We feed sheet parts to machines on both sides of an aisle, and trucks need the floor between them.
We want a six-axis robot arm that hangs upside down from an overhead rail and carries parts between the machines.

1. Volume is 150 systems a year.
2. The arm travels at least 2.8 m along the track at up to 1.5 m/s. The track is no longer than 5.0 m overall.
3. It carries 10 kg at the tool flange and reaches at least 1,450 mm from its vertical axis to that flange. It must work on both sides of the track.
4. It comes with a gripper for smooth, flat sheets of up to 4 kg. Only the top face can be reached. Sheets are carried flat at 10 m/s² sideways, with a safety factor of 2.
5. The tool flange follows ISO 9409-1-31.5-4-M5, because we have other tools for it.
6. It returns to a taught point within 0.2 mm.
7. It hangs from three roof members at 2,050 mm centres. Each has four M16 bolts pointing down, on a 130 mm square. The hung mass, with payload, is at most 1,100 kg.
8. We supply 400 V three-phase at 7 kW, and air at 6 bar. The control cabinet stands apart from the track.
9. It works indoors, in metal dust.
10. If the power or the controller fails at full speed, the carriage must stop before it strikes the end of the track hard. No axis may drop.
11. The maker is a machine builder with its own foundry. Its milling tables take pieces up to 1 m, and it has no heat-treatment furnace.

---

**What the brief loads**

1. **Moving mass.** I budget 151 kg for carriage and base, 63 for the turret, 48 for the rest of the arm and gripper, and 10 for payload. That is 272 kg, or about 295 kg with the motor's reflected inertia. At 1.5 m/s it holds ½ × 295 × 1.5² = 332 J.

2. **Worst pose.** The arm stretches level, square to the track. Its static moment about the track's centre is then about 600 N m.

**Hanging the arm so that it serves both sides**

3. **The carriage runs under the beam.** An arm on the beam's flank would have its axis at least 127 + 192 = 319 mm off centre. Arm and payload, 180 kg, would twist the beam by 563 N m all the time, and would reach 319 mm less far on the other side. Under the beam, J1 turns ±170° and covers both sides.

4. **The beam is a 254 × 304.8 × 12.7 mm S355 box, 4,500 mm long.** Sag does not set the wall: 2.7 kN in the middle of a 2,050 mm span bends it about 0.01 mm. The threads do, since rack, stops and brackets screw straight into it. Six welded pads lengthen the M16 hanger threads to 18.7 + 12.7 = 31.4 mm. Twelve drop posts of 250 mm screw into them and take the roof's bolts at their upper ends.

**Guiding and driving over 3 m with 1 m machines**

5. **Flat rails and cam followers.** Recirculating ball rails would also carry the load, but they pass any gauge error of a welded beam into their balls. Here each 35 mm follower has a 0.5 mm eccentric to set it. Five hardened C45 bars of 900 mm stand on each side, on ledges and pads ground after welding. Shims take up the tube's width tolerance. The worst follower carries about 1.8 kN at rest. I estimate 6.5 kN when J2 swings the stretched arm up at its peak 2,500 N m. Felt wipers clear the dust.

6. **Rack and pinion.** A ball screw with a 40 mm lead would need 2,250 rpm. With a 36 mm core and 4 m between simple supports it whirls near 270 rpm. Four module 3 racks of 100 teeth fit the machines instead. A 24-tooth pinion on a 7:1 gearhead gives 1.6 m/s at 3,000 rpm. The peak of 2,600 N puts 2,600 × 0.036 = 94 N m on a 110 N m gearhead.

**Stopping before the end**

7. **Slow zones ahead of the buffers.** A 64 × 50 mm rubber buffer would take about 50 J by estimate, far below 332 J. So each stop has a hydraulic buffer, and even that is the last resort: a flag opens a switch 280 mm before each end of travel, and the drive's safety module then allows only 0.6 m/s. The brake gives 8 × 7 / 0.036 = 1,556 N, or 5.3 m/s². From full speed, with 0.1 s delay, it needs 150 + 213 = 363 mm. The room is 484 mm. If the brake fails, a runaway at 1.74 m/s brings ½ × 295 × 1.74² = 447 J, and the drive's peak thrust adds 2,600 × 0.05 = 130 J over the buffer's 50 mm stroke. The buffer is rated for 650 J. If its force peaks a quarter above the mean, it reaches 1.25 × 577 / 0.05 = 14.4 kN. On a lever of 72 mm that pulls each inner stop screw with about 10 kN, and an M10 of class 12.9 bears over 50 kN.

**An arm that gets lighter toward the tool**

8. **Links of 640 and 680 mm.** With a 190 mm shoulder offset and a 146 mm elbow offset, the flange reaches 190 + 640 + 695 + 103 = 1,628 mm.

9. **Iron above, aluminium below.** Base and turret are ductile iron, stiff round the large reducers. Upper arm, elbow, forearm and wrist are A356-T6. In iron they would weigh about 2.6 times as much, and J2 would have to lift it.

10. **Drives.** J1 to J3 use cycloidal reducers whose own main bearings carry the joint. J4 to J6 use strain wave units. J1 to J3 are sized for full speed in 0.3 s, before rotor inertia; J4 to J6 for holding.

| Axis | Need, N m | Rated, N m | Basis |
|---|---|---|---|
| J1 | 450 | 820 | 70 kg m² × 6.4 rad/s² |
| J2 | 735 | 940 | 440 gravity + 295 |
| J3 | 250 | 320 | 165 gravity + 87 |
| J4 | 23 | 63 | load centred 205 mm from J5 |
| J5 | 23 | 44 | the same |
| J6 | 10 | 18 | 10 kg, 100 mm off axis |

The ratings of J1 and J2 stay under their reducers' 1,000 N m, and J3's under 412 N m. The reducers' tilting capacity is to be confirmed with the supplier.

11. **Every motor has a brake.** J2's holds 15 × 161 = 2,415 N m against 440.

**Gripping from the top**

12. **Two 50 mm suction cups.** Inside a 46 mm lip, 0.8 bar gives 133 N each, 266 N in all. With friction of 0.5, a 4 kg sheet needs 2 × 4 × (9.81 + 10/0.5) = 238 N.

**Lines through seven moving axes**

13. An energy chain that carries itself over 2.2 m brings power, data and air to the carriage. J1's slack is a rolling loop inside the base. At J4 the wrist leads and vacuum hoses pass through a 19 mm liner and lie in a seven-turn spiral, which winds and unwinds over ±360°.

**Making**

- Beam: saw, weld, stress relieve outside, then have the seats of rails and rack ground in one clamping and the hanger pads ground level, outside too, as the maker's tables end at 1 m; drill and paint.
- Rails and racks: cut from bar, harden outside, grind.
- Base, turret and arm links: sand castings. 150 a year suits patterns, and cores form the cable rooms. Draft is 1.5°. Heat treatment is outside, before milling.
- Gears: turn, hob, case-harden outside.
- Carriage plate and roller blocks: mill from S355 and C45.
- Round adapters, rear cover and wrist covers: turn or mill from 6061 or C45.
- Brackets, tray and panels: laser-cut sheet, bent where needed.
- Bought: servos, reducers, gearhead, followers, chain, belt, seals, drop posts, buffers, switches, ejector and cups.

**Assembly and service**

1. Screw shims, rails, racks and flags to the finished beam, then brackets, tray and drop posts.
2. Build the carriage, roll it on from the beam's end, and fit both stops.
3. Lift the track drive from below, so that its pinion passes through the carriage plate, and set its mesh with the jack screws.
4. Fit lubricator, tow bracket and chain.
5. Build the arm on the bench from base to wrist. Thread the lines, seal them in the turret's two holes and fill the grease before closing the covers.
6. Lift the arm onto two pins, which fit one way only, and bolt it with four M16. Add the gripper.

Gauge-pin holes beside each joint restore its zero after a motor change. The fuses on the base's board let one brake circuit fail alone.

**Check against the brief**

- Travel: met, 3,160 mm against 2,800.
- Speed of up to 1.5 m/s: met. The last 280 mm at each end run at 0.6 m/s, but there the carriage has to slow down anyway. In the middle 2,600 mm the rated 880 N gives 880 / 295 = 3.0 m/s². Going from 0.6 to 1.5 m/s, or back, then takes (1.5² − 0.6²) / (2 × 3.0) = 0.32 m, which leaves 1,960 mm at full speed.
- Length: met against 5.0 m, 4,610 mm over both buffers, and about 4.8 m with the chain's loop when the carriage stands at the left buffer.
- Payload: met by the drives within the load centres in the table; the reducers' bearings are to be confirmed, as said above.
- Reach: met, 1,628 mm against 1,450.
- Both sides: met. The 20° sector behind J1 points square to the track on the tray's side, so parts there are reached with the carriage moved along.
- Floor for trucks: not shown. The cups can hang 1,990 mm below the carriage, and the buyer has yet to give the heights of roof and trucks.
- Sheet of 4 kg: met by calculation for a centred sheet at friction 0.5; oily sheets are to be tested. The two cups do not carry the full 10 kg with this margin, so that needs a larger tool.
- Tool flange: met, with the four M5, the 20 mm recess, the 5 mm pin and the 40 mm rim. Eight reducer screws on a 35 mm circle would need counterbores out to 41 mm, so six M3 sit on 31 mm, between the tool's threads. By friction they carry 6 × 3,500 × 0.15 × 0.0155 = 49 N m, above J6's peak of 43 N m. The reducer is ordered with these threads, to be confirmed with the supplier.
- Repeatability of 0.2 mm: to be tested. I estimate 0.05 mm for the track and 0.08 mm for the arm. The rack's mesh is drawn with 0.3 mm of backlash, so the jack screws must bring the pinion up to 0.4 mm closer; the gearhead's backlash is still to be specified.
- Roof bolts: met for position. On the tray's side the chain runs 194 mm higher than the pads, past two of the three roof members, and would strike them if the pads met the roof. Four drop posts of 250 mm under each member leave 56 mm above the chain, and equal ones at the third keep the beam level. Their preload is to be worked out for a buffer blow, about 14,400 / 12 × 0.125 = 150 N m at each end, and the buyer asked whether the roof takes that push. Hung mass: met. The twelve posts weigh 43 kg; adding up all the pieces gives about 1,010 kg, or 1,020 with payload. That leaves 80 of the 1,100 kg for cables, grease and the tube's tolerance.
- Supply: to be tested. The motors' ratings add up to 7.5 kW, but they do not all run at rated power together. The worst cycle's draw is to be worked out and capped at 7 kW by the controller. On the 6 bar air the ejector must reach 0.72 bar of vacuum, which its data have to show.
- Dust: wipers and seals are fitted; their life is to be tested. Dust could also reach the brake fuses round the connector panel, through the 3 mm gap between base and turret and round the cables in the turret's two holes. So a 1.5 mm gasket lies under the panel, a felt ring on the base's rim fills the gap, and elastic sealing compound, which the model still lacks, is to be pressed in between the cables. These joints are to be tested too.
- Safe stop: the distance is met by calculation, even with the brake worn to 80% (417 of 484 mm). Whether the brake bears the 332 J of one stop is a question for its supplier. A worn brake and a runaway at 1.74 m/s together need 533 mm and leave about 61 J for the buffer. The amplifier's speed limit is set below that, at 1.65 m/s. Brake and speed monitor are tried at both ends at commissioning. A brake can still fail later; then the hydraulic buffer takes up to 577 of its 650 J. After such a blow the arm's reducers and zero points are checked.
- No dropping: missed by a sag, to be tested, before the brakes hold when power or controller fails. If J2's torque vanishes at once, the stretched arm sinks by up to 440 / 46 × 0.1² / 2 = 0.05 rad before the brake bites, some 70 mm at the flange. The amplifiers are therefore set to hold the axes on stored charge until the brakes bite. Whether the charge lasts is to be tested, and an amplifier that fails itself still lets its axis sag. Balancing springs on J2 and J3 would cut that; they aren't drawn, and are needed unless the buyer accepts the sag. J5's brake acts through the belt, so a broken belt would free the wrist. The service plan therefore has the belt inspected every three months and changed every two years.

Other weak spots: only the controller keeps the arm off the beam within the axis limits, so it needs safety-rated zones before release. The turret's thick ring round the J1 reducer may shrink porous, so first castings get an ultrasonic check. In the J4 gear case, 1.3 mm of wall is left behind the reducer's screw holes; bottoming taps and holes 1.4 mm shorter are to double it.

The sag, the missing safety zones, the open questions and the open tests hold up the release.

design.py (build123d, millimetres) builds the pieces and their assembly, and ends with product, the parts list, where each made piece names the folder of its shop programs. Its other words: bodies: what moves as one, the first standing still; joins: how the copies of a body hold; joints: a tree, each at 0 in the pose drawn; loops: pins that close a linkage; couples: gears, screws, belts and cables; cables: drawn only; order: each copy with the way it comes from, and how far; show: about six seconds of the product at work; stands: false if it is held, hung or bolted down; mounted: what a wall, door or bench holds; limp: a chain's hinge; in_place: wound, tied or threaded where it sits; yearly: how many are made in a year; spec: the ratings, loads, sizes and flows of such a product; drives: what moves each axis; tools: tool points with their payload; unit: two parts of one bought reducer or screw; tolerances: datums, sizes and fits that matter, by piece. Part 1 of 5:

FILE: design.py
"""Overhead travel track with an inverted six-axis arm and a two-cup vacuum gripper."""

import math
from bisect import bisect
from functools import cache
from itertools import accumulate
from typing import NamedTuple

from build123d import *


# ---------------------------------------------------------------- axes and pose
HANG_Z = 991.3  # the carriage's underside above the lips of the cups
SHOULDER_X, SHOULDER_Z, LINK_L, ELBOW_OFFSET, FOREARM_L, FLANGE_X = 190, 450, 640, 146, 680, 103
POSE = {"J1": -167, "J2": -67, "J3": 72, "J4": 0, "J5": -95, "J6": 19}
LIMITS = {"J1": (-170, 170), "J2": (-95, 155), "J3": (-95, 85), "J4": (-360, 360), "J5": (-135, 135), "J6": (-360, 360)}  # within them the controller keeps links, gripper and beam apart
TRAVEL = (-470, 2690)  # each end is reached through a slow zone; beyond it come a limit flag, room to brake and a buffer

# ---------------------------------------------------------------- beam, rails and rack
THIN, SHEET, PLATE, HEAVY, THICK = 1.9, 3.04, 4.76, 6.35, 12.7  # stock gauges
BEAM_X, BEAM_Z, BEAM_W, BEAM_R = -1170, HANG_Z + 87, 254, 25.4
BEAM_L, BEAM_H, BEAM_WALL = 4500, 304.8, 12.7
HANGER_XS, HANGER_PITCH, HANGER_PAD, CAP_INSET, VENT_D = (200, BEAM_L / 2, BEAM_L - 200), 130, (190, 50.8, 18.7), 7, 8
DROP_POST = (16, 46, 250, 30, 36)  # thread, flats, length, stud and socket; the chain passes 56 below the roof members
PAD_T, PAD_H, SIDE_VENT = 17.1, 53.975, (340, 220, 20)
LEDGE, RACK_SHOULDER, SKIM = (22.225, 9.525), (12.7, 9.525), 0.3  # bright bars, and what is ground off them after welding
RAIL_L, RAIL_T, RAIL_H, RAIL_PITCH, RAIL_Z = 900, 25, 44, 100, HANG_Z + 138
RAIL_Y, RAIL_RAMP = BEAM_W / 2 + PAD_T + THIN, (0.5, 0.3)
RACKS, RACK_M, RACK_TEETH, RACK_W, RACK_X, RACK_SCREWS, BACKLASH = 4, 3, 100, 28, -1075, 7, 0.05
RACK_PITCH = math.pi * RACK_M
RACK_L = RACK_TEETH * RACK_PITCH
RACK_PAD_W, RACK_PAD_T, RACK_SHORT = 25.4, 9.2, 0.2  # each end of a rack is short, so that a gauge rack can set the pitch across the joint
STOP_FACE, STOP_W, STOP_H, STOP_R, STOP_FOOT_L, GUSSET = 70, 116, 106, 48, 80, (52, 24)  # the gusset ends above the buffer's nut
BUFFER_D, BUFFER_TAIL, BUFFER_FRONT, BUFFER_STROKE, BUFFER_HEAD, BUFFER_NUT, BUFFER_DROP = 45, 125, 12, 50, (34, 8), (55, 10), 59  # tail and front are measured from the stop plate's face
FLAG_L, FLAG_W, FLAG_H, FLAG_PAST, SWITCH_SIZE = 220, 15.875, 25.4, 10, (36, 22, 32)  # a switch passes 4.6 under its flag and 30 under the beam
SLOW_ZONE, FLAG_LAP = 280, 10  # a slowdown flag covers each end of the travel, and holds its switch until the limit has tripped
SLOW_FLAG_L = SLOW_ZONE + FLAG_PAST + FLAG_LAP
SENSOR_BOX_AT, SENSOR_BOX_H = (-20, -120), 24
SWITCHES = ((245, -37), (175, -65), (105, -93))  # limit, slowdown and home, limit
LIMIT_FLAGS = (TRAVEL[0] - FLAG_PAST - FLAG_L / 2, TRAVEL[1] + FLAG_PAST + FLAG_L / 2)  # the travel at the middle of each
SLOW_FLAGS = (TRAVEL[0] + SLOW_ZONE - SLOW_FLAG_L / 2, TRAVEL[1] - SLOW_ZONE + SLOW_FLAG_L / 2)  # likewise; the inner end of the first is home

# ---------------------------------------------------------------- tray and chain
TRAY_X, TRAY_Y, TRAY_Z, TRAY_W, TRAY_H, TRAY_LIP, TRAY_FLARE = -1190, -250, HANG_Z + 262, 140, 138, 32, 25
TRAY_L = 2400
BRACKET_XS, BRACKET_W, BRACKET_L, BRACKET_LEG = [-1095 + 660 * k for k in range(4)], 40, 190, 46
TRAY_SCREW_YS = (-50, 50)
CHAIN_W, CHAIN_H, CHAIN_PITCH, CHAIN_CHEEK, CHAIN_BAR, CHAIN_PIN, CHAIN_PLAY = 76, 48, 78, 6, 4, 12, 0.3
CHAIN_TOW_X, CHAIN_BEND, CHAIN_UPPER, CHAIN_FOOT = -62, 30, 10, 1
CHAIN_BAR_XS, CHAIN_BAR_W = (CHAIN_PITCH / 4, 3 * CHAIN_PITCH / 4), 25
CHAIN_STOP_R, CHAIN_STOP_D = 16, 7  # a stud of each cheek runs in a curved slot of the next
CHAIN_SWING, TOWED_SWING = (0, CHAIN_BEND), (-2, CHAIN_BEND)  # links stop at straight and at radius 150; the towed end pivots
CHAIN_LOWER = 20  # links in the tray: the chain follows the carriage into either buffer
CHAIN_LINKS = CHAIN_LOWER + 180 // CHAIN_BEND + CHAIN_UPPER - 2  # between the two end links
CHAIN_FIXED_X = CHAIN_TOW_X + (CHAIN_LOWER - CHAIN_UPPER - 1) * CHAIN_PITCH
CHAIN_RISE = CHAIN_PITCH / math.tan(math.radians(CHAIN_BEND / 2))
LINES = {"motors": (16, 22), "data": (12, 7), "track motor": (8, -4), "track encoder": (6, -12), "air": (6, -19), "switches": (6, -26)}  # diameter and lane in the chain
TRAY_CLAMP_XS = (TRAY_X + TRAY_L - 15, CHAIN_FIXED_X + 130)
TOW_X0, TOW_X1, TOW_NECK, TOW_Y, TOW_KNEES, TOW_TAPER = -140, -10, 82, -345, (70, 160), (190, 260)
CLAMP, CLAMP_SCREWS, CLAMP_GRIP = (TOW_NECK, 20, 24), 72, 0.92  # it squeezes each line to this share of its diameter
TOW_TOP = TRAY_Z + THIN + CHAIN_RISE - HANG_Z
LUBE_X0, LUBE_X1, LUBE_Z, LUBE_AT, LUBE_D, LUBE_H, LUBE_SHELF = -245, -148, 118, (-205, -262), 60, 100, 72

# ---------------------------------------------------------------- carriage
CARRIAGE_X0, CARRIAGE_X1, CARRIAGE_W, CARRIAGE_T, CARRIAGE_R = -356, 294, 440, 25, 1
BLOCK_L, BLOCK_H, BLOCK_POST, BLOCK_STEP, BLOCK_NOTCH, BLOCK_FOOT, BLOCK_INSET = 88, 170, 38, 88, 135, (85, 30), 5
WINDOW_X, WINDOW_Z, WINDOW_R, NUT_POCKET_D = (-80, -38), (42, 69), 9, 34
ROLLER_D, ROLLER_W, STUD_D, STUD_L, STUD_WALL, STUD_NUT = 35, 18, 16, 32, 19, (24, 8)  # cam follower CFH 16-AB
ROLLER_X, SIDE_ROLLER_X, STUD_THROW = -19, -59, 0.5  # turning a stud sets its roller against the rail
RAIL_FACE, RAIL_MID = CARRIAGE_W / 2 - RAIL_Y - RAIL_T, RAIL_Z - HANG_Z - CARRIAGE_T  # the rail as a block sees it
RAIL_GAP = 1.5
BLOCK_T = RAIL_FACE - RAIL_GAP
ROLLER_ZS = (RAIL_MID - (RAIL_H + ROLLER_D) / 2, RAIL_MID + (RAIL_H + ROLLER_D) / 2)
CATCH_W, CATCH_H, CATCH_CHIN, WIPER_RIM, WIPER_T, WIPER_SQUEEZE = 69, 180, 62, 14, 4, 0.5
DRIVE_AT, DRIVE_HOLE_D = (-298, 15), 86
PINION_TEETH, PINION_Z, PINION_H, PINION_FACE, PINION_HUB_D, PINION_RECESS = 24, 21, 54, 28, 44, (32, 11)
FELT_TEETH, FELT_Z, FELT_W, FELT_AXLE_D = 16, 24, 22, 12
FELT_AT = (DRIVE_AT[0] + RACK_M * (PINION_TEETH + FELT_TEETH) / 2, DRIVE_AT[1])
RACK_Y = DRIVE_AT[1] + RACK_M * PINION_TEETH / 2
DRIVE_PLATE, DRIVE_SLOTS, DRIVE_SLOT, DRIVE_PLATE_R = (112, 146, 15), (86, 120), (13, 9), 6
JACK_BAR, JACK_GAP = (108, 20, 15), 8
GEARHEAD_D, GEARHEAD_L, GEARHEAD_FLANGE, GEARHEAD_ADAPTER, GEARHEAD_PCD = 78, 135, (86, 12), 35, 100
GEARHEAD_NOSE, GEARHEAD_SHAFT, GEARHEAD_KEY, GEARHEAD_RATIO = (60, 33), (22, 78), (6, 2.8), 7


# ---------------------------------------------------------------- bought drives
class Servo(NamedTuple):
    """The flange's face is z = 0, the shaft points to -z."""
    frame: float
    pilot: float
    pilot_h: float
    pcd: float
    screw: int
    flange: float
    ends: tuple  # of stator, brake and encoder
    shaft: float
    shaft_l: float
    key: float  # 0: a flat
    plug: float
    straight: bool = False  # its plugs
    socket: tuple = ()  # way and place of a flush socket
    corner: float = 0.17  # the share of its width that the housing's corners are cut back
    steps: tuple = ()  # widths of brake and encoder cap, where they step down
    box: tuple = ()  # width and reach of the terminal box along its +y side

    def widths(self):
        return self.steps or (self.frame, 0.8 * self.frame)


SERVO_155 = Servo(155, 130, 4, 165, 10, 13, (88, 110, 134), 24, 40, 8, 26, corner=0.26, steps=(155, 90), box=(96, 101))
SERVO_130 = Servo(130, 110, 6, 145, 8, 12, (118, 150, 180), 22, 30, 6, 26, corner=0.2, steps=(130, 104))
SERVO_100L = Servo(100, 95, 4, 115, 8, 10, (88, 116, 140), 19, 26, 6, 22, True)
SERVO_100 = Servo(100, 95, 4, 115, 8, 10, (66, 90, 110), 19, 26, 6, 22, corner=0.25, steps=(76, 50))
SERVO_60L = Servo(60, 50, 3, 70, 5, 7, (72, 96, 114), 14, 23, 0, 0, socket=("+Y", (-11, 30, 60)))
SERVO_60 = Servo(60, 50, 3, 70, 4, 7, (52, 75, 92), 11, 17, 0, 0, socket=("+Z", (6, -13, 92)))
SERVO_40 = Servo(40, 30, 2.5, 46, 3, 5, (48, 68, 84), 8, 18, 0, 0, socket=("+X", (20, 0, 38)))
SHAFT_FLAT, LEAD_PLUG, LEAD_SOCKET = 1, (14, 14, 14), (10, 8, 3)


class Cycloid(NamedTuple):
    """The case seats on z = 0, the motor stands on the +z side."""
    d: float
    flange: float
    pilot: float
    pilot_h: float
    pcd: float
    screw: int
    bearing: float  # width
    carrier: float
    out: float
    out_pcd: float
    out_screw: int
    crank_r: float
    pinion: float
    hub: float
    seal: float
    motor_z: float
    chamber: float
    servo: Servo
    ratio: int


RV_100 = Cycloid(208, 24, 170, 30, 190, 8, 13, 140, 38, 112, 10, 44, 18, 36, 52, 80, 60, SERVO_130, 161)  # 80 long
RV_100_J2 = RV_100._replace(motor_z=86, chamber=62, servo=SERVO_155)
RV_42 = Cycloid(159, 20, 130, 21, 145, 6, 10, 108, 32, 84, 8, 33, 16, 30, 47, 63, 42, SERVO_100, 126)  # 65 long
CASE_SCREWS, REGISTER, SEAL_W, ECCENTRIC, DISC_PLAY, CORD = 16, 3, 7, 1.2, 0.25, 2.5
CARRIER_FLANGE, CARRIER_BACK, CRANK_GEAR, O_RING_Z = 14, 4, 7, 5


class StrainWave(NamedTuple):
    """The case seats on z = 0, the input lies on the +z side."""
    shell: tuple  # diameter, from, to
    pcd: float
    screw: int
    hub: float
    out: float
    cup: float
    floor: float
    shaft: float
    shaft_end: float
    bore: float
    ratio: int
    bearing: tuple = ()  # of an input shaft: one in the case, one in the output
    recess: tuple = ()  # in the output's face


SW_J4 = StrainWave(((110, -18, 0), (90, 0, 6)), 100, 4, 86, 26, 62, 13, 42, 18, 28, 80)
SW_J5 = StrainWave(((84, -8, 0), (104, 0, 4)), 94, 5, 72, 20, 62, 7, 10, 16, 0, 80, (10, 19, 5))
SW_J6 = StrainWave(((62, -28, 0),), 55, 3, 44, 32, 42, 9, 16, 0, 0, 80, recess=(22, 3))

# ---------------------------------------------------------------- base (z from its foot; the connector box lies toward -x)
DRAFT = math.tan(math.radians(1.5))
FOOT_L, FOOT_W, FOOT_T, FOOT_R, BASE_PARTING = 420, 384, 25, 50, 12
FOOT_BOLTS, FOOT_DOWELS = (340, 310), ((125, 172), (-105, -172))  # the base fits one way only
DRUM_R, DRUM_H = (187, 182), 244
IRON_WALL, BASE_FLOOR, PEDESTAL_R, PEDESTAL_BORE, PEDESTAL_TOP, PEDESTAL_HOLE = 8, 14, (89, 84), (148, 136), 22, 60  # the pedestal's wall thickens toward its risers
BOX_X, BOX_W, BOX_H, BOX_MOUTH, BOX_FRONT = -262, 172, 176, (136, 128), 14
BOX_MID = (BASE_PARTING + BOX_H) / 2
GASKET_T, DRUM_SEAL = 1.5, (350, 362)  # under the connector panel; a felt ring on the drum's rim, which the turret's skirt rubs on
STOP_X, STOP_BOSS, STOP_SLEEVE = 225, (44, DRUM_H), (32, 32)
STOP_PIN, STOP_SOCKET, STOP_THREAD, STOP_HEAD = 20, 28, (16, 22), (30, 14, 10)  # shoulder screw ISO 7379 20 x 60
CONDUIT_D, TWIN_CLAMP, TWIN_PITCH, TWIN_R, TWIN_ANGLE, LOOP_LEG = 30, (76, 20, 42), 42, 134, 135, 95  # the loom's rolling loop; each leg in degrees at J1's zero
HOOD_AT, AIR_AT = (-40, -2), (0, 42)  # on the panel
HOOD, HOOD_CUT, HOOD_SCREWS, HOOD_INSERT, AIR_D, AIR_ENDS = (43, 93, 82), (35, 82), (32, 103), 16, 14, (-14, 24)  # size 16B hood
BOARD_AT, BOARD, BOARD_SCREWS, BOARD_LIFT = (25, -20), (76, 76, 1.6), (66, 66), 12
TERMINAL_T, TERMINAL_L, TERMINAL_D = 1, 15, 5  # ring terminal of an earth wire
BOARD_SOCKETS = ((-17, -31), (12, -31), (-8, 30))  # brake lines from the cabinet, brakes, encoder backup

# ---------------------------------------------------------------- turret
J1_SEAT, J2_SEAT, J3_SEAT = 248, -21, -27
SKIRT_R, SKIRT_Z = 186, DRUM_H + 3
DECK_Z, MOTOR_WELL_D, MOTOR_WELL_FLAT, J1_RING_R = J1_SEAT + RV_100.motor_z, 176, 71, 108
DOME = [(SKIRT_R, SKIRT_Z), (SKIRT_R, 268, 14), (158, 294, 60), (92, DECK_Z)]
DOME_ROOM = [(178, SKIRT_Z - 5), (178, 264, 8), (153, 287, 50), (J1_RING_R, 308, 5), (J1_RING_R, J1_SEAT), (0, J1_SEAT), (0, SKIRT_Z - 5)]
COWL = [(92, 256), (184, 256), (180, 290, 60), (158, 324, 40), (112, 337, 30), (66, 342), (66, 300)]
COWL_ROOM = [(112, 260), (175, 260), (172, 288, 50), (152, 317, 30), (112, 328, 5)]
NECK_ROOM, NECK_ROOM_Y = [(110, 280), (166, 280), (212, 343, 4), (162, 348), (136, 359), (110, 382, 5)], (-8, 42)
NECK_WEB_YS, NECK_WEB_T, NECK_WEB_Z, NECK_WEB_BLEND = (-16, 52), 10, 252, 8  # two webs carry the neck's side walls down to the reducer's ring and the skirt
COWL_EDGE, COWL_SLOPE = (-73, 252), 51
BARREL = [(104, J2_SEAT), (105, 0), (101, J2_SEAT + RV_100_J2.motor_z)]
NECK_ROWS = [(262, 104, 176, -19, 54), (300, 100, 198, -19, 58), (350, 96, 238, -19, 60), (400, 104, 268, -19, 60), (430, 112, 268, -19, 58)]
LUG_R, LUG_Z, SADDLE = 19, (250, 272), (56, 109)
J2_STOPS, J2_BUFFER = ((34, -97, 331.5), (142, -122, 300)), (36, 15, 10)  # one is sunk into the cowl, one stands on a boss; the upper arm meets them 3 degrees past its limits
J2_STOP_BOSS, J2_STOP_WALL, J2_STOP_ROOF, J2_STOP_LEAN = (21, 48, 40), 7, 10, 62
LOOM_DECK_R, LOOM_DECK_ARC, POST_R, POST_ANGLES, POST_L, POST_BOSS = (90, 172), (-58, 145), 112, (-45, 35, 115), 40, 22
LOOM_HOLE_AT, LOOM_HOLES, LOOM_HOLE_RISE, GROMMET_T = (60, 150, 300), ((56, -1), (42, 1)), 22, 2

# ---------------------------------------------------------------- upper arm (x from J2 to J3, its outer side toward -y)
HUB_R, HUB_Y, HUB_BOSS, SCOOP_D, SCOOP_Y = (101, 75), -59, (160, 124), (170, 108), (-84, -80)
LINK_OUTER = [(-101, -95), (-60, -110), (0, -134), (60, -153), (120, -160), (240, -165), (360, -166), (480, -161), (570, -151), (640, -140), (690, -126), (715, -116)]
LINK_INNER = [(-101, -65), (60, -66), (120, -72), (240, -84), (360, -88), (480, -83), (570, -72), (640, -66), (715, -66)]
LINK_HALF = [(60, 95), (120, 86), (240, 75), (360, 68), (480, 66), (570, 70)]
LINK_FULL = 8
LINK_WALL, LINK_ROOM_X, HUB_HOLE_D = 8, (72, 592), 50
HUB_COVER_D, HUB_COVER_PCD = 164, 148
J3_STOP_X, J3_STOP_Y, J3_STOP_BOSS, J3_STOP_ROOT = LINK_L - 104, -30, 42, (64, 96, -85)

# ---------------------------------------------------------------- elbow housing and J4 (x along the forearm from J3)
ELBOW_BARREL = [(79.5, J3_SEAT), (80.5, 0), (75, J3_SEAT + RV_42.motor_z, 3)]
ELBOW_NECK_ROWS = [(40, -50, 56, -24, 19), (76, -24, 66, -24, 19), (114, -4, 78, -24, 19)]
J3_LUGS, J3_LUG_Y = ([(50, 10), (111, 10, 2), (111, 24, 6), (50, 58)], [(-40, 28), (-111, 28, 2), (-111, 42, 6), (-40, 64)]), (-24, 2)  # the stop meets them 1.6 degrees past J3's limits
HOUSING_X, HOUSING_R, RIDGE, RIDGE_R, RIDGE_BLEND = (-18, 40, 84, 106), 62, (40, 90), 22, 25  # the ridge's half width and height
HOUSING_ROWS = [(HOUSING_X[0], 52, 33, 82), (-10, 56, 36, 87), (10, 60, 39, 89), (HOUSING_X[1], HOUSING_R, *RIDGE)]  # the rounded rear: x, radius, ridge
HOUSING_WALL, HOUSING_BACK, HOUSING_MOUTH = 6, 8, 50
EARS, EAR_R, EAR_BLEND = ((0, -72), (42, 55), (0, 92), (-42, 55)), 10, 10
CASE_DOWELS, CASE_PIN = ((42, 45), (-42, 45)), (5, 16)
SIDE_HOLE_AT, SIDE_HOLE_D = (66, 138), 50
REAR_CONE, EJECTOR = (86, 76, 54), (56, 84)
GEAR_CASE_X, NOSE_D = (HOUSING_X[3], 140, 166), 122
J4_SEAT, GEAR_ROOM, PINION_ROOM_X, GEAR_X = 143, (61, 114), 131, (119, 129)
J4_M, J4_TEETH, J4_HUB = 1, (44, 55), (28, 9)
J4_CENTRES = J4_M * sum(J4_TEETH) / 2
J4_FLANGE_X, J4_FLANGE_D, J4_FLANGE_PCD = (167, 180), 120, 104
J4_SPIGOT, J4_OUT_PCD, TUBE, TUBE_X, TUBE_SEAL = 76, 60, (25, 21), 102, (32, 4)
LINER, LINER_PROUD, SPIRAL_X, SPIRAL_R, SPIRAL_TURNS = (19, 21.2), 3, (222, 418), 24, 7

# ---------------------------------------------------------------- forearm and wrist
FOREARM_FLANGE_T, FOREARM_HALF, FOREARM_SCREW_ANGLES = 10, 41, (66, 82, 98, 114)  # four screws over the top flat, four under the bottom one
FOREARM_ROOT = [(J4_FLANGE_D / 2, J4_FLANGE_X[1]), (J4_FLANGE_D / 2, 187, 10), (47, 212, 60), (39, 250)]  # the flare toward J4: radius, x
FOREARM_ROWS = [(205, FOREARM_HALF, FOREARM_HALF, 21), (430, FOREARM_HALF, FOREARM_HALF, 19), (476, 49, 51, 13), (522, 49, 61, 7), (545, 49, 61, 7)]  # x, half width, half height, chamfer
FOREARM_ROOM = [(205, 35, 35, 17), (430, 35, 35, 15), (476, 42, 44, 11), (522, 29, 49, 8)]
FOREARM_BOSSES, FOREARM_BOSS, CLIP_HOLE, CLIP_BOSS_D, CORE_EDGE = (276, 344), (26, 56), (518, 30, 62), 16, 4
HEAD_X, HEAD_R, HEAD_Y, FORK_X, FORK_Y = 545, 62, 50, 588, 37
BAY, BAY_CHAMBER, SLIDE, SLIDE_Y, SLIDE_SCREWS, SLIDE_PLAY = (76, 68), (60, 50), (64, 97, 14), -45, (28, 84), 2
COVER_T, COVER_WALL, COVER_RIM, COVER_EDGE, COVER_SCREW_R, COVER_EAR = 16, 3, 9.5, 10, 57, 5
J5_SEAT, J5_OUT_PCD, J5_OUT_ANGLES = -46, 62, (65, 90, 115, 245, 270, 295)
BELT_PITCH, BELT_L, BELT_W, BELT_T, BELT_Y, PULLEY_TEETH, PULLEY_W, CORD_LINE, GROOVE = 5, 385, 9, 1.6, -52, (20, 25), 11, 0.57, (3.2, 2.2)  # HTD 5M
PULLEY_R = [z * BELT_PITCH / (2 * math.pi) - CORD_LINE for z in PULLEY_TEETH]
J5_MOTOR_X = FOREARM_L - (BELT_L - BELT_PITCH * sum(PULLEY_TEETH) / 2) / 2
WRIST_R, WRIST_Y, WRIST_END, WRIST_HALF, WRIST_EDGE, WRIST_BARREL_D = 54, 27, 73, 44, 3, 69
WRIST_SEAT, WRIST_BOSS, WRIST_POCKET, WRIST_LEAD_D = 31, (82, 36), (44, -40, 6), 42
BEARING_6815, TRUNNION_FLANGE = (75, 95, 10), (81, 50)
J6_SEAT, J6_ADAPTER_T, J6_CASE_ANGLES, J6_DOWEL = 52, 6, (-105, -90, -75, -12, 12, 75, 90, 105), (0, 16)
J6_OUT_PCD, J6_OUT_ANGLES = 31, (70, 110, 160, 200, 250, 290)  # between the tool's threads, and clear of its pin
FLANGE_D, FLANGE_T = 40, FLANGE_X - J6_SEAT - SW_J6.out
FLANGE_PCD, FLANGE_RECESS = 31.5, (20, 5)  # ISO 9409-1-31.5-4-M5, centred by the recess or the rim

# ---------------------------------------------------------------- gripper
STEM_D, STEM_L, STEM_DOWELS = 40, 16, 26
BAR, CUP_PITCH = (55, 320, 15), 230
CUP_D, CUP_H, CUP_DROP = 50, 18, 102  # the two cups hold 266 N: a 4 kg sheet carried flat at 10 m/s2 with a safety of 2; the arm's 10 kg needs a larger tool
CUP_STEM_D, CUP_COLLAR = 8, (13, 5)
COIL_AT, COIL_R, COIL_PITCH, COIL_TURNS = (19, 16, 68), 12, 8.4, 3  # the twin spiral hose on the wrist's back, where the fork's root passes over it

CLEARANCE = {3: 3.4, 4: 4.5, 5: 5.5, 6: 6.6, 8: 9, 10: 11, 16: 18}
COUNTERBORE = {3: 6, 4: 8, 5: 10, 6: 11, 8: 14, 10: 18, 16: 34}
PITCH = {3: 0.5, 4: 0.7, 5: 0.8, 6: 1, 8: 1.25, 10: 1.5, 12: 1.75, 16: 2}
TAP_DRILL = {3: 2.5, 4: 3.3, 5: 4.2, 6: 5, 8: 6.8, 10: 8.5, 12: 10.2, 16: 14}
CAP_HEAD = {3: (5.5, 2.5), 4: (7, 3), 5: (8.5, 4), 6: (10, 5), 8: (13, 6), 10: (16, 8), 16: (24, 14)}
BUTTON_HEAD = {3: (5.7, 2), 4: (7.6, 2.5), 5: (9.5, 3), 6: (10.5, 4)}
FIT, LEAD_IN = 0.04, 0.5  # play of a pilot, taken off the shaft; chamfer at a seat's mouth
EDGE_BREAK = 0.25  # filed on the cut edges of pieces that are too long to tumble
SLIP, GRIP = 0.03, 0.02  # oversize of a hole that a bought dowel or ring slides into; of a journal that grips a bought ring
DOWEL, SMALL_DOWEL = (8, 20), (5, 10)
CUT = Mode.SUBTRACT


# ================================================================ features
WAYS = {"+X": (1, 0, 0), "-X": (-1, 0, 0), "+Y": (0, 1, 0), "-Y": (0, -1, 0), "+Z": (0, 0, 1), "-Z": (0, 0, -1)}


def facing(way, origin=(0, 0, 0)):
    """The plane at origin whose normal points that way."""
    return Plane(origin, (0, 1, 0) if "X" in way else (1, 0, 0), WAYS[way])


def polar(r, angle, centre=(0, 0)):
    return centre[0] + r * math.cos(math.radians(angle)), centre[1] + r * math.sin(math.radians(angle))


def circle_of(count, pcd, start=0.0, centre=(0, 0)):
    return [polar(pcd / 2, start + 360 * k / count, centre) for k in range(count)]


def corners(width, height, centre=(0, 0)):
    return [(centre[0] + i * width / 2, centre[1] + j * height / 2) for i, j in ((1, -1), (1, 1), (-1, 1), (-1, -1))]


def rounded(width, height, radius, centre=(0, 0)):
    return [(*p, radius) for p in corners(width, height, centre)]


def outline(points):
    """A face through corners (x, y) or (x, y, radius)."""
    with BuildSketch() as s:
        turn = sum(a[0] * b[1] - a[1] * b[0] for a, b in zip(points, [*points[1:], points[0]]))
        Polygon(*[p[:2] for p in points][::1 if turn > 0 else -1], align=None)
        for p in points:
            if len(p) > 2 and p[2]:
                fillet(s.vertices().sort_by_distance((p[0], p[1], 0))[0], p[2])
    return s.sketch.face()


def tangents(circles):
    """For circles (x, y, radius) in anticlockwise order: the angle at which a band leaves each."""
    return [math.degrees(math.atan2(b[1] - a[1], b[0] - a[0]) - math.acos((a[2] - b[2]) / math.dist(a[:2], b[:2]))) for a, b in zip(circles, [*circles[1:], circles[0]])]


def band(circles):
    """The face inside a band drawn tight round circles."""
    leaves = tangents(circles)
    with BuildSketch() as s:
        with BuildLine():
            for k, (a, b) in enumerate(zip(circles, [*circles[1:], circles[0]])):
                CenterArc(a[:2], a[2], leaves[k - 1], (leaves[k] - leaves[k - 1]) % 360)
                Line(polar(a[2], leaves[k], a), polar(b[2], leaves[k], b))
        make_face()
    return s.sketch.face()


def prism(shape, z0, z1, at=Plane.XY, mode=Mode.ADD):
    """Extrudes a face, or a list of corners, from z0 to z1 along the plane's normal."""
    face = outline(shape) if isinstance(shape, list) else shape
    return extrude(at.offset(z0) * face, z1 - z0, dir=at.z_dir, mode=mode)


def turned(profile, at=Plane.XY, mode=Mode.ADD):
    """Revolves corners (radius, height) about the plane's normal."""
    return revolve(Plane(at.origin, at.x_dir, -at.y_dir) * outline(profile), Axis(at.origin, at.z_dir), mode=mode)


def disc(d, z0, z1, at=Plane.XY, mode=Mode.ADD, bore=0, spots=((0, 0),)):
    with BuildSketch() as s:
        with Locations(*spots):
            Circle(d / 2)
            if bore:
                Circle(bore / 2, mode=CUT)
    return prism(s.sketch, z0, z1, at, mode)


def hexagon(flats, z0, z1, mode=Mode.ADD, centre=(0, 0)):
    return prism(circle_of(6, flats / math.cos(math.pi / 6), 0, centre), z0, z1, mode=mode)


def seat(d, mouth, floor, at=Plane.XY):
    """Bores a seat with a lead-in."""
    way = math.copysign(LEAD_IN, floor - mouth)
    turned([(0, mouth), (d / 2 + LEAD_IN, mouth), (d / 2, mouth + way), (d / 2, floor), (0, floor)], at, CUT)


def skinned(sections, at=Plane.XY, mode=Mode.ADD):
    """A ruled loft through (height, face or corners)."""
    return loft([at.offset(z) * (outline(s) if isinstance(s, list) else s) for z, s in sections], ruled=True, mode=mode)


def gear_face(module, teeth):
    """Involute teeth of 20 degrees, the first on +x."""
    pitch, slope = module * teeth / 2, math.radians(20)
    base, root, tip = pitch * math.cos(slope), pitch - 1.25 * module, pitch + module
    involute = lambda r: math.tan(math.acos(base / r)) - math.acos(base / r)
    radii = [max(base, root) + (tip - max(base, root)) * (k / 4) ** 1.5 for k in range(5)]
    half = [math.degrees((math.pi / 2 - BACKLASH) / teeth + involute(pitch) - involute(r)) for r in radii]
    step = 360 / teeth
    with BuildLine() as tooth:
        for side in (-1, 1):
            Spline([polar(r, side * h) for r, h in zip(radii, half)])
            if base > root:
                Line(polar(root, side * half[0]), polar(base, side * half[0]))
        ThreePointArc(polar(tip, -half[-1]), (tip, 0), polar(tip, half[-1]))
        ThreePointArc(polar(root, half[0]), polar(root, step / 2), polar(root, step - half[0]))
    return Face(Wire([edge.rotate(Axis.Z, k * step) for k in range(teeth) for edge in tooth.edges()]))


class Fold(NamedTuple):
    """Sheet bent about lines along x: the corners (y, z) of its middle, its thickness and its inner radius."""
    path: list
    t: float
    r: float

    def section(self):
        ways = [(Vector(*b) - Vector(*a)).normalized() for a, b in zip(self.path, self.path[1:])]
        sides = {1: [], -1: []}
        for p, a, b in zip(self.path, [ways[0], *ways], [*ways, ways[-1]]):
            mitre, turn = Vector(-a.Y - b.Y, a.X + b.X) / (1 + a.dot(b)) * self.t / 2, a.cross(b).Z
            for side, points in sides.items():
                points.append((p[0] + side * mitre.X, p[1] + side * mitre.Y, 0 if abs(turn) < 1e-6 else self.r + self.t * (turn * side < 0)))
        return sides[1] + sides[-1][::-1]


class Holes(NamedTuple):
    """Like holes in the face that looks along way at level; spots are their two other coordinates."""
    way: str
    level: float
    spots: list
    d: float
    depth: float
    kind: str = "drill"
    blind: bool = False
    sunk: tuple = (0, 0)

    def points(self, down=0.0):
        k = "XYZ".index(self.way[1])
        return [Vector(*p[:k], self.level, *p[k:]) - Vector(WAYS[self.way]) * down for p in self.spots]

    def seats(self, at=Location(), lift=0.0):
        """Where the screws' heads bear."""
        return [at * facing(self.way, p).location for p in self.points(self.sunk[1] - lift)]

    def pilot(self):
        """Diameter and full depth of the drilled hole."""
        if self.kind == "tap":
            return TAP_DRILL[self.d], self.depth + 3 * PITCH[self.d] * self.blind
        return (round(self.d) - (0.2 if self.d <= 13 else 0.5), self.depth + self.blind) if self.kind == "ream" else (self.d, self.depth)

    def threads(self):
        return [{"male": False, "d": self.d, "pitch": PITCH[self.d], "from": tuple(a), "to": tuple(b)} for a, b in zip(self.points(), self.points(self.depth))]


def tapped(way, level, spots, size, depth, blind=True):
    return Holes(way, level, spots, size, depth, "tap", blind)


def reamed(way, level, spots, size, depth, blind=True):
    return Holes(way, level, spots, size, depth, "ream", blind)


def cleared(way, level, spots, size, depth, sunk=0.0):
    return Holes(way, level, spots, CLEARANCE[size], depth, sunk=(COUNTERBORE[size], sunk) if sunk else (0, 0))


def dowelled(way, level, spots, pin=DOWEL, slip=False):
    """Half of a dowel is pressed into one piece, and the other piece slips over it."""
    return reamed(way, level, spots, pin[0] + SLIP * slip, pin[1] / 2 + slip)


def zero_hole(way, level, spot, d=4):
    # each axis has one on either side: at its zero a gauge plate lies flat on pins stuck into both
    return reamed(way, level, [spot], d, 1.5 * d)


def drill(table, at=Location()):
    """Cuts each row of a hole table."""
    for h in table.values():
        core, deep = h.pilot()
        profile = [(0, 0), (h.sunk[0] / 2, 0), (h.sunk[0] / 2, -h.sunk[1]), (h.d / 2, -h.sunk[1])] if h.sunk[1] else [(0, 0), (h.d / 2, 0)]
        profile.append((h.d / 2, -h.depth))
        profile += [(core / 2, -h.depth), (core / 2, -deep), (0, -deep - core / 2 * math.tan(math.radians(20)))] if h.blind else [(0, -h.depth)]
        tool = turned(profile, mode=Mode.PRIVATE)
        with Locations(*[at * facing(h.way, p).location for p in h.points()]):
            add(tool, mode=CUT)


def section(x, y0, y1, z0, z1, n, slope):
    """The outline across x: y0 to y1 wide at the parting z = 0, z0 to z1 high. n: 2 an ellipse, 6 nearly square."""
    y, half, edges = (y0 + y1) / 2, (y1 - y0) / 2, []
    for high in (z1, z0):
        lean = min(slope * abs(high), 0.6 * half)
        turns = [k * math.pi / 400 for k in range(401)]
        rise = [abs(math.sin(t)) ** (2 / n) if 0 < k < 400 else 0 for k, t in enumerate(turns)]
        fine = [Vector(x, y + (half - lean * r) * math.copysign(abs(math.cos(t)) ** (2 / n), math.cos(t)), high * r) for t, r in zip(turns, rise)]
        run = [0, *accumulate((b - a).length for a, b in zip(fine, fine[1:]))]
        spots = [(bisect(run, s := run[-1] * k / 20) - 1, s) for k in range(1, 20)]
        points = [fine[0], *(fine[i] + (fine[i + 1] - fine[i]) * ((s - run[i]) / (run[i + 1] - run[i])) for i, s in spots), fine[-1]]
        ways = [Vector(0, -lean, way * high).normalized() * (run[-1] / 20) for way in (1, -1)]
        edges.append(Edge.make_spline(points, ways, parameters=list(range(21)), scale=False))
    return Wire(edges)


def even(rows, count):
    """Rows at even steps, on curves that pass through the given ones and never overshoot them."""
    steps = [math.hypot(b[0] - a[0], max(abs(v - u) for u, v in zip(a[1:5], b[1:5]))) for a, b in zip(rows, rows[1:])]
    rates = [[(v - u) / h for u, v in zip(a, b)] for a, b, h in zip(rows, rows[1:], steps)]
    slopes = [rates[0], *([2 * p * q / (p + q) if p * q > 0 else 0 for p, q in zip(a, b)] for a, b in zip(rates, rates[1:])), rates[-1]]
    out = []
    for i in range(count):
        s, k = i * sum(steps) / (count - 1), 0
        while k < len(steps) - 1 and s > steps[k]:
            s, k = s - steps[k], k + 1
        t, h = s / steps[k], steps[k]
        out.append([(1 + 2 * t) * (1 - t) ** 2 * a + t * (1 - t) ** 2 * h * p + t * t * (3 - 2 * t) * b + t * t * (t - 1) * h * q for a, b, p, q in zip(rows[k], rows[k + 1], slopes[k], slopes[k + 1])])
    return out


def flowing(rows, count, at=Plane.XY):
    """A smooth, drafted body along x through rows (x, y0, y1, z0, z1, fullness)."""
    return Solid.make_loft([at * section(*r, DRAFT) for r in even(rows, count)])


def between(table, x):
    """Reads a table of (x, value) at x."""
    k = min(max(bisect([row[0] for row in table], x), 1), len(table) - 1)
    (x0, a), (x1, b) = table[k - 1], table[k]
    return a + (b - a) * (x - x0) / (x1 - x0)


# ================================================================ the track
RAIL_HOLES = {"screw": cleared("-Y", -RAIL_T, [(RAIL_PITCH * (k + 0.5) - RAIL_L / 2, 0) for k in range(RAIL_L // RAIL_PITCH)], 10, RAIL_T, 11)}
PAD_HOLES = {"rail": tapped("-Y", -PAD_T, [(RAIL_PITCH * (k + 0.5) - BEAM_L / 2, 0) for k in range(BEAM_L // RAIL_PITCH)], 10, PAD_T, False)}
RACK_HOLES = {"screw": cleared("-Z", -RACK_W, [(RACK_L * (k + 0.5) / RACK_SCREWS, RACK_W / 2 + 0.5) for k in range(RACK_SCREWS)], 8, RACK_W, 9)}
RACK_XS, RACK_MID = [RACK_X + k * RACK_L for k in range(RACKS)], RACK_X + RACKS * RACK_L / 2
PAD_MID, RACK_PAD_MID = SKIM + (PAD_H - RAIL_H) / 2, RACK_W - RACK_M - SKIM - RACK_PAD_W / 2
RACK_PAD_HOLES = {"rack": cleared("-Z", -RACK_PAD_T, [(x0 - RACK_MID + x, y) for x0 in RACK_XS for x, y in RACK_HOLES["screw"].spots], 8, RACK_PAD_T)}
STOP_FOOT_HOLES = {"screw": cleared("-Z", -THICK, corners(26, 70, (30, 0)), 10, THICK)}
STOP_PLATE_HOLES = {"buffer": Holes("-X", -THICK, [(0, -BUFFER_DROP)], BUFFER_D + 0.5, THICK)}
FLAG_HOLES = {"screw": cleared("-Z", -FLAG_H, [(-FLAG_L / 4, 0), (FLAG_L / 4, 0)], 5, FLAG_H, 5.4)}
FLAG_SPOTS = [(x + run, y) for (x, y), run in zip(SWITCHES[::2], LIMIT_FLAGS)] + [(SWITCHES[1][0] + run, SWITCHES[1][1]) for run in SLOW_FLAGS]
BRACKET_FOLD = Fold([(-HEAVY / 2, -BRACKET_LEG), (-HEAVY / 2, -HEAVY / 2), (-BRACKET_L, -HEAVY / 2)], HEAVY, 6.5)
BRACKET_HOLES = {"beam": cleared("-Y", -HEAVY, [(0, 14 - BRACKET_LEG)], 10, HEAVY),
                 "tray": cleared("-Z", -HEAVY, [(0, TRAY_Y + BEAM_W / 2 + y) for y in TRAY_SCREW_YS], 6, HEAVY)}
HANGER_SPOTS = [(x, side * HANGER_PITCH / 2) for x in HANGER_XS for side in (-1, 1)]
HANGER_HOLES = {"bolt": tapped("+Z", HANGER_PAD[2], [(side * HANGER_PITCH / 2, 0) for side in (-1, 1)], 16, HANGER_PAD[2], False)}
BEAM_HOLES = {
    "rack": tapped("-Z", 0, [(RACK_MID + x - BEAM_X, RACK_Y + y) for x, y in RACK_PAD_HOLES["rack"].spots], 8, BEAM_WALL, False),
    "stop": tapped("-Z", 0, [p for x, y in STOP_FOOT_HOLES["screw"].spots for p in ((x, y), (BEAM_L - x, y))], 10, BEAM_WALL, False),
    "flag": tapped("-Z", 0, [(x + dx - BEAM_X, y) for x, y in FLAG_SPOTS for dx, _ in FLAG_HOLES["screw"].spots], 5, BEAM_WALL, False),
    "bracket": tapped("-Y", -BEAM_W / 2, [(x - BEAM_X, TRAY_Z - BEAM_Z + BRACKET_HOLES["beam"].spots[0][1]) for x in BRACKET_XS], 10, BEAM_WALL, False),
    "vent": Holes("-Y", -BEAM_W / 2, [(x, SIDE_VENT[1]) for x in (SIDE_VENT[0], BEAM_L - SIDE_VENT[0])], SIDE_VENT[2], BEAM_WALL),
    "earth": tapped("-Y", -BEAM_W / 2, [(TRAY_X + TRAY_L - BEAM_X - 100, TRAY_Z - BEAM_Z - 30)], 4, BEAM_WALL, False),
    "hanger": tapped("+Z", BEAM_H, [(x + dx, y) for x, y in HANGER_SPOTS for dx, _ in HANGER_HOLES["bolt"].spots], 16, BEAM_WALL, False)}


def make_beam():
    with BuildPart() as p:
        prism(rounded(BEAM_W, BEAM_H, BEAM_R, (0, BEAM_H / 2)), 0, BEAM_L, Plane.YZ)
        prism(rounded(BEAM_W - 2 * BEAM_WALL, BEAM_H - 2 * BEAM_WALL, BEAM_R - BEAM_WALL, (0, BEAM_H / 2)), 0, BEAM_L, Plane.YZ, CUT)
        chamfer(p.faces().filter_by(Axis.X).edges(), EDGE_BREAK)
        drill(BEAM_HOLES)
    return p.part


def make_end_cap():
    with BuildPart() as p:
        prism(rounded(BEAM_W - 2 * CAP_INSET, BEAM_H - 2 * CAP_INSET, BEAM_R - CAP_INSET), 0, PLATE)
        disc(VENT_D, 0, PLATE, mode=CUT)
    return p.part


def make_hanger_pad():
    """Welded on, ground level, and tapped together with the wall under it for the M16 studs of the drop posts."""
    with BuildPart() as p:
        prism(corners(*HANGER_PAD[:2]), 0, HANGER_PAD[2])
        drill(HANGER_HOLES)
    return p.part


def make_rail_pad():
    """Pads, ledges and the rack's shoulder are ground in one clamping once the beam is welded and straightened."""
    with BuildPart() as p:
        prism(corners(BEAM_L, PAD_H, (0, PAD_MID)), 0, PAD_T, Plane.XZ)
        drill(PAD_HOLES)
    return p.part


def datum_bar(length, size, pad):
    """It stands on the beam beside a pad; its ground face is y = 0."""
    # no mill takes the beam's length, so pad and shoulder are two bars
    high, wide = size
    with BuildPart() as p:
        prism([(SKIM, 0), (SKIM, pad), (0, pad), (0, high), (SKIM - wide, high), (SKIM - wide, 0)], -length / 2, length / 2, Plane.YZ)
    return p.part


def make_rail_ledge():
    return datum_bar(BEAM_L, LEDGE, PAD_T)


def make_rack_shoulder():
    return datum_bar(RACKS * RACK_L, RACK_SHOULDER, RACK_PAD_T)


def make_rail_shim():
    """Its gauge is chosen for each beam, 0.6 to 3.4, and takes up the tube's tolerance in width."""
    with BuildPart() as p:
        prism(rounded(RAIL_L - 2, RAIL_H - 2, 1), 0, THIN, Plane.XZ)
        drill({"screw": cleared("-Y", -THIN, RAIL_HOLES["screw"].spots, 10, THIN)})
    return p.part


def make_rack_pad():
    with BuildPart() as p:
        prism(corners(RACK_PAD_W, RACK_PAD_T, (RACK_PAD_MID, -RACK_PAD_T / 2)), RACK_X - RACK_MID, RACK_MID - RACK_X, Plane.YZ)
        drill(RACK_PAD_HOLES)
    return p.part


def rail_end(side):
    """The running faces end in a bevel so short that a roller bridges the joint."""
    x, z, (run, drop) = RAIL_L / 2, RAIL_H / 2, RAIL_RAMP
    return [(side * u, side * v) for u, v in ((x - run, -z), (x, drop - z), (x, z - drop), (x - run, z))]


def make_guide_rail():
    with BuildPart() as p:
        prism(rail_end(1) + rail_end(-1), 0, RAIL_T, Plane.XZ)
        drill(RAIL_HOLES)
    return p.part


def make_rack():
    """The pitch line is y = 0; both ends lie in the middle of a gap."""
    gap = lambda y: RACK_PITCH / 4 + BACKLASH * RACK_M / 2 - y * math.tan(math.radians(20))
    tip, root = -RACK_M, 1.25 * RACK_M
    teeth = [(k * RACK_PITCH + x, y) for k in range(RACK_TEETH) for x, y in ((gap(root), root), (gap(tip), tip), (RACK_PITCH - gap(tip), tip), (RACK_PITCH - gap(root), root))]
    with BuildPart() as p:
        prism([(RACK_SHORT, root), *teeth, (RACK_L - RACK_SHORT, root), (RACK_L - RACK_SHORT, tip + RACK_W), (RACK_SHORT, tip + RACK_W)], -RACK_W, 0)
        drill(RACK_HOLES)
    return p.part


def make_stop_foot():
    with BuildPart() as p:
        prism(rounded(STOP_FOOT_L, STOP_W, 5, (STOP_FOOT_L / 2, 0)), -THICK, 0)
        drill(STOP_FOOT_HOLES)
    return p.part


def make_stop_plate():
    with BuildPart() as p:
        prism([(-STOP_W / 2, 0), (-STOP_W / 2, -STOP_H, STOP_R), (STOP_W / 2, -STOP_H, STOP_R), (STOP_W / 2, 0)], -THICK, 0, Plane.YZ)
        drill(STOP_PLATE_HOLES)
    return p.part

def make_stop_gusset():
    with BuildPart() as p:
        prism([(0, 0), (-GUSSET[0], 0), (-GUSSET[0], -THICK), (-THICK, -GUSSET[1]), (0, -GUSSET[1])], -THICK / 2, THICK / 2, Plane.XZ)
    return p.part


def make_buffer():
    """The head of its rod meets the carriage plate's edge; two nuts clamp its body to the stop plate."""
    r, end, (head, high) = BUFFER_D / 2, BUFFER_FRONT + BUFFER_STROKE, BUFFER_HEAD
    with BuildPart() as p:
        turned([(0, -BUFFER_TAIL), (r, -BUFFER_TAIL), (r, BUFFER_FRONT), (7, BUFFER_FRONT), (7, end), (head / 2, end), (head / 2, end + high), (0, end + high)])
    return p.part


def flag_bar(length):
    with BuildPart() as p:
        prism(corners(length, FLAG_W), -FLAG_H, 0)
        drill(FLAG_HOLES)
    return p.part


def make_switch_flag():
    return flag_bar(FLAG_L)


def make_slowdown_flag():
    return flag_bar(SLOW_FLAG_L)


TRAY_HALF = (TRAY_W - THIN) / 2
TRAY_RIM = [(TRAY_HALF, TRAY_H), polar(TRAY_LIP, 90 - TRAY_FLARE, (TRAY_HALF, TRAY_H))]
TRAY_FOLD = Fold([(-y, z) for y, z in TRAY_RIM[::-1]] + [(-TRAY_HALF, THIN / 2), (TRAY_W / 2, THIN / 2)], THIN, 2.5)
TRAY_SIDE_FOLD = Fold([(CHAIN_W / 2 + 4, 1.5 * THIN), (TRAY_HALF, 1.5 * THIN), *TRAY_RIM], THIN, 2.5)  # stands on the floor, toward the beam
CHAIN_SCREW_YS = (-CHAIN_W / 4, CHAIN_W / 4)
TRAY_HOLES = {"bracket": cleared("+Z", THIN, [(x - TRAY_X, TRAY_SCREW_YS[0]) for x in BRACKET_XS], 6, THIN),
              "side": cleared("+Z", 2 * THIN, [(x - TRAY_X, TRAY_SCREW_YS[1]) for x in BRACKET_XS], 6, 2 * THIN),
              "chain": cleared("-Z", 0, [(CHAIN_FIXED_X - TRAY_X, y) for y in CHAIN_SCREW_YS], 6, THIN),
              "clamp": cleared("-Z", 0, [(x - TRAY_X, side * CLAMP_SCREWS / 2) for x in TRAY_CLAMP_XS for side in (-1, 1)], 4, THIN),
              "earth": cleared("+Z", THIN, [(TRAY_L - 100, -52)], 4, THIN)}


def filed(sheet, t):
    """A bent sheet with the edges of its cut faces broken."""
    with BuildPart() as p:
        add(sheet)
        cuts = p.faces().filter_by(GeomType.PLANE).filter_by(lambda face: 2 * face.area < t * face.outer_wire().length)
        chamfer(list(dict.fromkeys(cuts.edges())), EDGE_BREAK)
    return p.part


def tray_sheet(fold):
    with BuildPart() as p:
        prism(fold.section(), 0, TRAY_L, Plane.YZ)
        drill(TRAY_HOLES)
    return p.part


def make_chain_tray():
    return filed(tray_sheet(TRAY_FOLD), THIN)


def make_tray_side():
    return filed(tray_sheet(TRAY_SIDE_FOLD), THIN)


def make_tray_bracket():
    with BuildPart() as p:
        prism(BRACKET_FOLD.section(), -BRACKET_W / 2, BRACKET_W / 2, Plane.YZ)
        fillet(p.edges().filter_by(Axis.Z).group_by(Axis.Y)[0] + p.edges().filter_by(Axis.Y).group_by(Axis.Z)[0], BRACKET_W / 4)
        drill(BRACKET_HOLES)
    return p.part


CHAIN_HOLES = {side: cleared("+Z" if side < 0 else "-Z", side * (CHAIN_H / 2 - CHAIN_BAR), [(CHAIN_BAR_XS[side < 0], y) for y in CHAIN_SCREW_YS], 6, CHAIN_BAR + CHAIN_FOOT) for side in (-1, 1)}


def chain_link(*sides, swing=CHAIN_SWING):
    """From its eyes at x = 0 to its pins; the chain bends toward -z, as far as the slots let it. An end link has cross bars on one side only, with screw holes."""
    r, horn, mid, inner = CHAIN_H / 2, 14, (CHAIN_W - CHAIN_CHEEK) / 2, CHAIN_W / 2 - CHAIN_CHEEK
    with BuildSketch() as slot:
        with BuildLine():
            arc = CenterArc((0, 0), CHAIN_STOP_R, swing[0], swing[1] - swing[0])
        SlotArc(arc, CHAIN_STOP_D + CHAIN_PLAY / 3)
    with BuildPart() as p:
        for x, y0, y1 in ((0, mid, CHAIN_W / 2), (CHAIN_PITCH, inner, mid)):
            disc(CHAIN_H, y0, y1, Plane.XZ, spots=[(x, 0)])
            prism(corners(CHAIN_PITCH - horn, CHAIN_H, ((CHAIN_PITCH + (horn if x else -horn)) / 2, 0)), y0, y1, Plane.XZ)
        for side in sides:
            for x in CHAIN_BAR_XS:
                prism(corners(CHAIN_BAR_W, inner, (x, -inner / 2)), *sorted((side * (r + CHAIN_FOOT * (len(sides) == 1)), side * (r - CHAIN_BAR))))
        disc(CHAIN_H + 2 * CHAIN_PLAY, inner - CHAIN_PLAY, mid + CHAIN_PLAY / 2, Plane.XZ, CUT)
        disc(CHAIN_H + 2 * CHAIN_PLAY, mid - CHAIN_PLAY / 2, CHAIN_W, Plane.XZ, CUT, spots=[(CHAIN_PITCH, 0)])
        disc(CHAIN_PIN, 0, CHAIN_W, Plane.XZ, CUT)
        prism(slot.sketch, 0, CHAIN_W / 2 - 1, Plane.XZ, CUT)
        disc(CHAIN_PIN - CHAIN_PLAY, mid - 1, CHAIN_W / 2, Plane.XZ, spots=[(CHAIN_PITCH, 0)])
        disc(CHAIN_STOP_D, mid - 1, CHAIN_W / 2 - 1 - CHAIN_PLAY, Plane.XZ, spots=[(CHAIN_PITCH + CHAIN_STOP_R, 0)])
        mirror(about=Plane.XZ)
        if len(sides) == 1:
            drill({"screw": CHAIN_HOLES[sides[0]]})
    return p.part


# ================================================================ the carriage (z = 0 is the plate's underside)
EDGE_Y = -CARRIAGE_W / 2
BLOCK_ENDS = (CARRIAGE_X1 - BLOCK_INSET, CARRIAGE_X0 + BLOCK_INSET)
BLOCKS = [(1, Location((BLOCK_ENDS[0], EDGE_Y, CARRIAGE_T))), (1, Location((BLOCK_ENDS[1], -EDGE_Y, CARRIAGE_T), 180)),
          (-1, Location((BLOCK_ENDS[1], EDGE_Y, CARRIAGE_T))), (-1, Location((BLOCK_ENDS[0], -EDGE_Y, CARRIAGE_T), 180))]  # hand, place
CATCH_SPOTS = [(36, 20), (18, RAIL_MID)]
WIPER_SPOTS = [(RAIL_FACE + 8, RAIL_MID + side * (RAIL_H + WIPER_RIM) / 2) for side in (-1, 1)]
CATCH_HOLES = {"block": cleared("+X", PLATE, CATCH_SPOTS, 6, PLATE), "wiper": tapped("+X", PLATE, WIPER_SPOTS, 4, PLATE, False)}
WIPER_HOLES = {"screw": cleared("-X", 0, WIPER_SPOTS, 4, WIPER_T)}
NUT_FACE = BLOCK_T - STUD_WALL


def block_holes(hand):
    return {"foot": tapped("-Z", 0, corners(62, 58, (-41 * hand, 43)), 8, 18),
            "dowel": dowelled("-Z", 0, [(-12 * hand, 43), (-70 * hand, 43)], slip=True),
            "stud": reamed("+Y", BLOCK_T, [(hand * ROLLER_X, z) for z in ROLLER_ZS], STUD_D, STUD_WALL, False),
            "side stud": reamed("+Z", BLOCK_STEP, [(hand * SIDE_ROLLER_X, RAIL_FACE - ROLLER_D / 2)], STUD_D, STUD_WALL, False),
            "catch": tapped("+X" if hand > 0 else "-X", 0, CATCH_SPOTS, 6, 14)}


def block_outline(hand):
    return outline([(hand * x, *rest) for x, *rest in [(0, 0), (0, BLOCK_H), (-BLOCK_POST, BLOCK_H, 16), (-BLOCK_POST, BLOCK_STEP), (-BLOCK_L, BLOCK_STEP, 12), (-BLOCK_L, 0)]])


def block_window(hand, reach=WINDOW_X[1]):
    return outline(rounded(reach - WINDOW_X[0], WINDOW_Z[1] - WINDOW_Z[0], WINDOW_R, (hand * (WINDOW_X[0] + reach) / 2, sum(WINDOW_Z) / 2)))


def block_pocket(hand):
    """The side roller's window runs into the round pocket of the lower roller's nut."""
    with BuildSketch() as s:
        add(block_window(hand, ROLLER_X + 6))
        with Locations((hand * ROLLER_X, ROLLER_ZS[0])):
            Circle(NUT_POCKET_D / 2)
    return s.sketch.face()


def roller_block(hand):
    with BuildPart() as p:
        prism(block_outline(hand), -BLOCK_T, 0, Plane.XZ)
        prism(corners(BLOCK_L, BLOCK_FOOT[0], (-hand * BLOCK_L / 2, BLOCK_FOOT[0] / 2)), 0, BLOCK_FOOT[1])
        prism(corners(2 * BLOCK_POST, 2 * NUT_FACE), BLOCK_NOTCH, BLOCK_H, mode=CUT)
        prism(block_pocket(hand), -NUT_FACE, 0, Plane.XZ, CUT)
        prism(block_window(hand), -BLOCK_T, 0, Plane.XZ, CUT)
        drill(block_holes(hand))
    return p.part


def make_roller_block_right():
    return roller_block(1)


def make_roller_block_left():
    return roller_block(-1)


def make_catch_plate():
    """Wraps the rail, and holds the carriage up if a roller fails."""
    low, high = RAIL_MID - RAIL_H / 2 - RAIL_GAP, RAIL_MID + RAIL_H / 2 + RAIL_GAP
    with BuildPart() as p:
        prism([(0, 1), (BLOCK_T, 1), (BLOCK_T, CATCH_CHIN, 5), (CATCH_W, CATCH_CHIN, 5), (CATCH_W, low), (BLOCK_T, low, 1), (BLOCK_T, high, 1),
               (CATCH_W, high), (CATCH_W, CATCH_H, 20), (0, CATCH_H, 3)], 0, PLATE, Plane.YZ)
        drill(CATCH_HOLES)
    return p.part


def wiper_outline(gap):
    low, high = RAIL_MID - RAIL_H / 2, RAIL_MID + RAIL_H / 2
    return [(RAIL_FACE - WIPER_RIM, low - WIPER_RIM, 5), (CATCH_W, low - WIPER_RIM, 2), (CATCH_W, low - gap), (RAIL_FACE - gap, low - gap), (RAIL_FACE - gap, high + gap),
            (CATCH_W, high + gap), (CATCH_W, high + WIPER_RIM, 2), (RAIL_FACE - WIPER_RIM, high + WIPER_RIM, 5)]


def make_rail_wiper():
    with BuildPart() as p:
        prism(wiper_outline(-WIPER_SQUEEZE), 0, WIPER_T, Plane.YZ)
        drill(WIPER_HOLES)
    return p.part


def make_wiper_retainer():
    with BuildPart() as p:
        prism(wiper_outline(RAIL_GAP), 0, THIN, Plane.YZ)
        drill(WIPER_HOLES)
    return p.part


def make_cam_follower_stud():
    top = ROLLER_W + 1.5
    with BuildPart() as p:
        turned([(0, 0), (13.5, 0), (13.5, 3), (10, 3), (10, top - 2.5), (13.5, top - 2.5), (13.5, top), (0, top)])
        turned([(0, -STUD_L), (STUD_D / 2 - 1, -STUD_L), (STUD_D / 2, 1 - STUD_L), (STUD_D / 2, 0), (0, 0)], Plane((-STUD_THROW, 0, 0)))
        hexagon(6, top - 6, top, CUT)
        hexagon(6, -STUD_L, 6 - STUD_L, CUT, (-STUD_THROW, 0))  # set and held from outside, through a box spanner on its nut
    return p.part


def make_cam_follower_roller():
    with BuildPart() as p:
        disc(ROLLER_D, 1, ROLLER_W + 1, bore=27.4)
        disc(30, 3.05, ROLLER_W - 1.05, bore=20 + FIT)
    return p.part


JACK_Y = DRIVE_AT[1] - DRIVE_PLATE[1] / 2 - JACK_GAP - JACK_BAR[1] / 2
JACK_HOLES = {"screw": cleared("-Z", -JACK_BAR[2], [(side * DRIVE_SLOTS[0] / 2, 0) for side in (-1, 1)], 8, JACK_BAR[2]),
              "jack": tapped("-Y", -JACK_BAR[1] / 2, [(x, -JACK_BAR[2] / 2) for x in (-20, 20)], 6, JACK_BAR[1], False)}
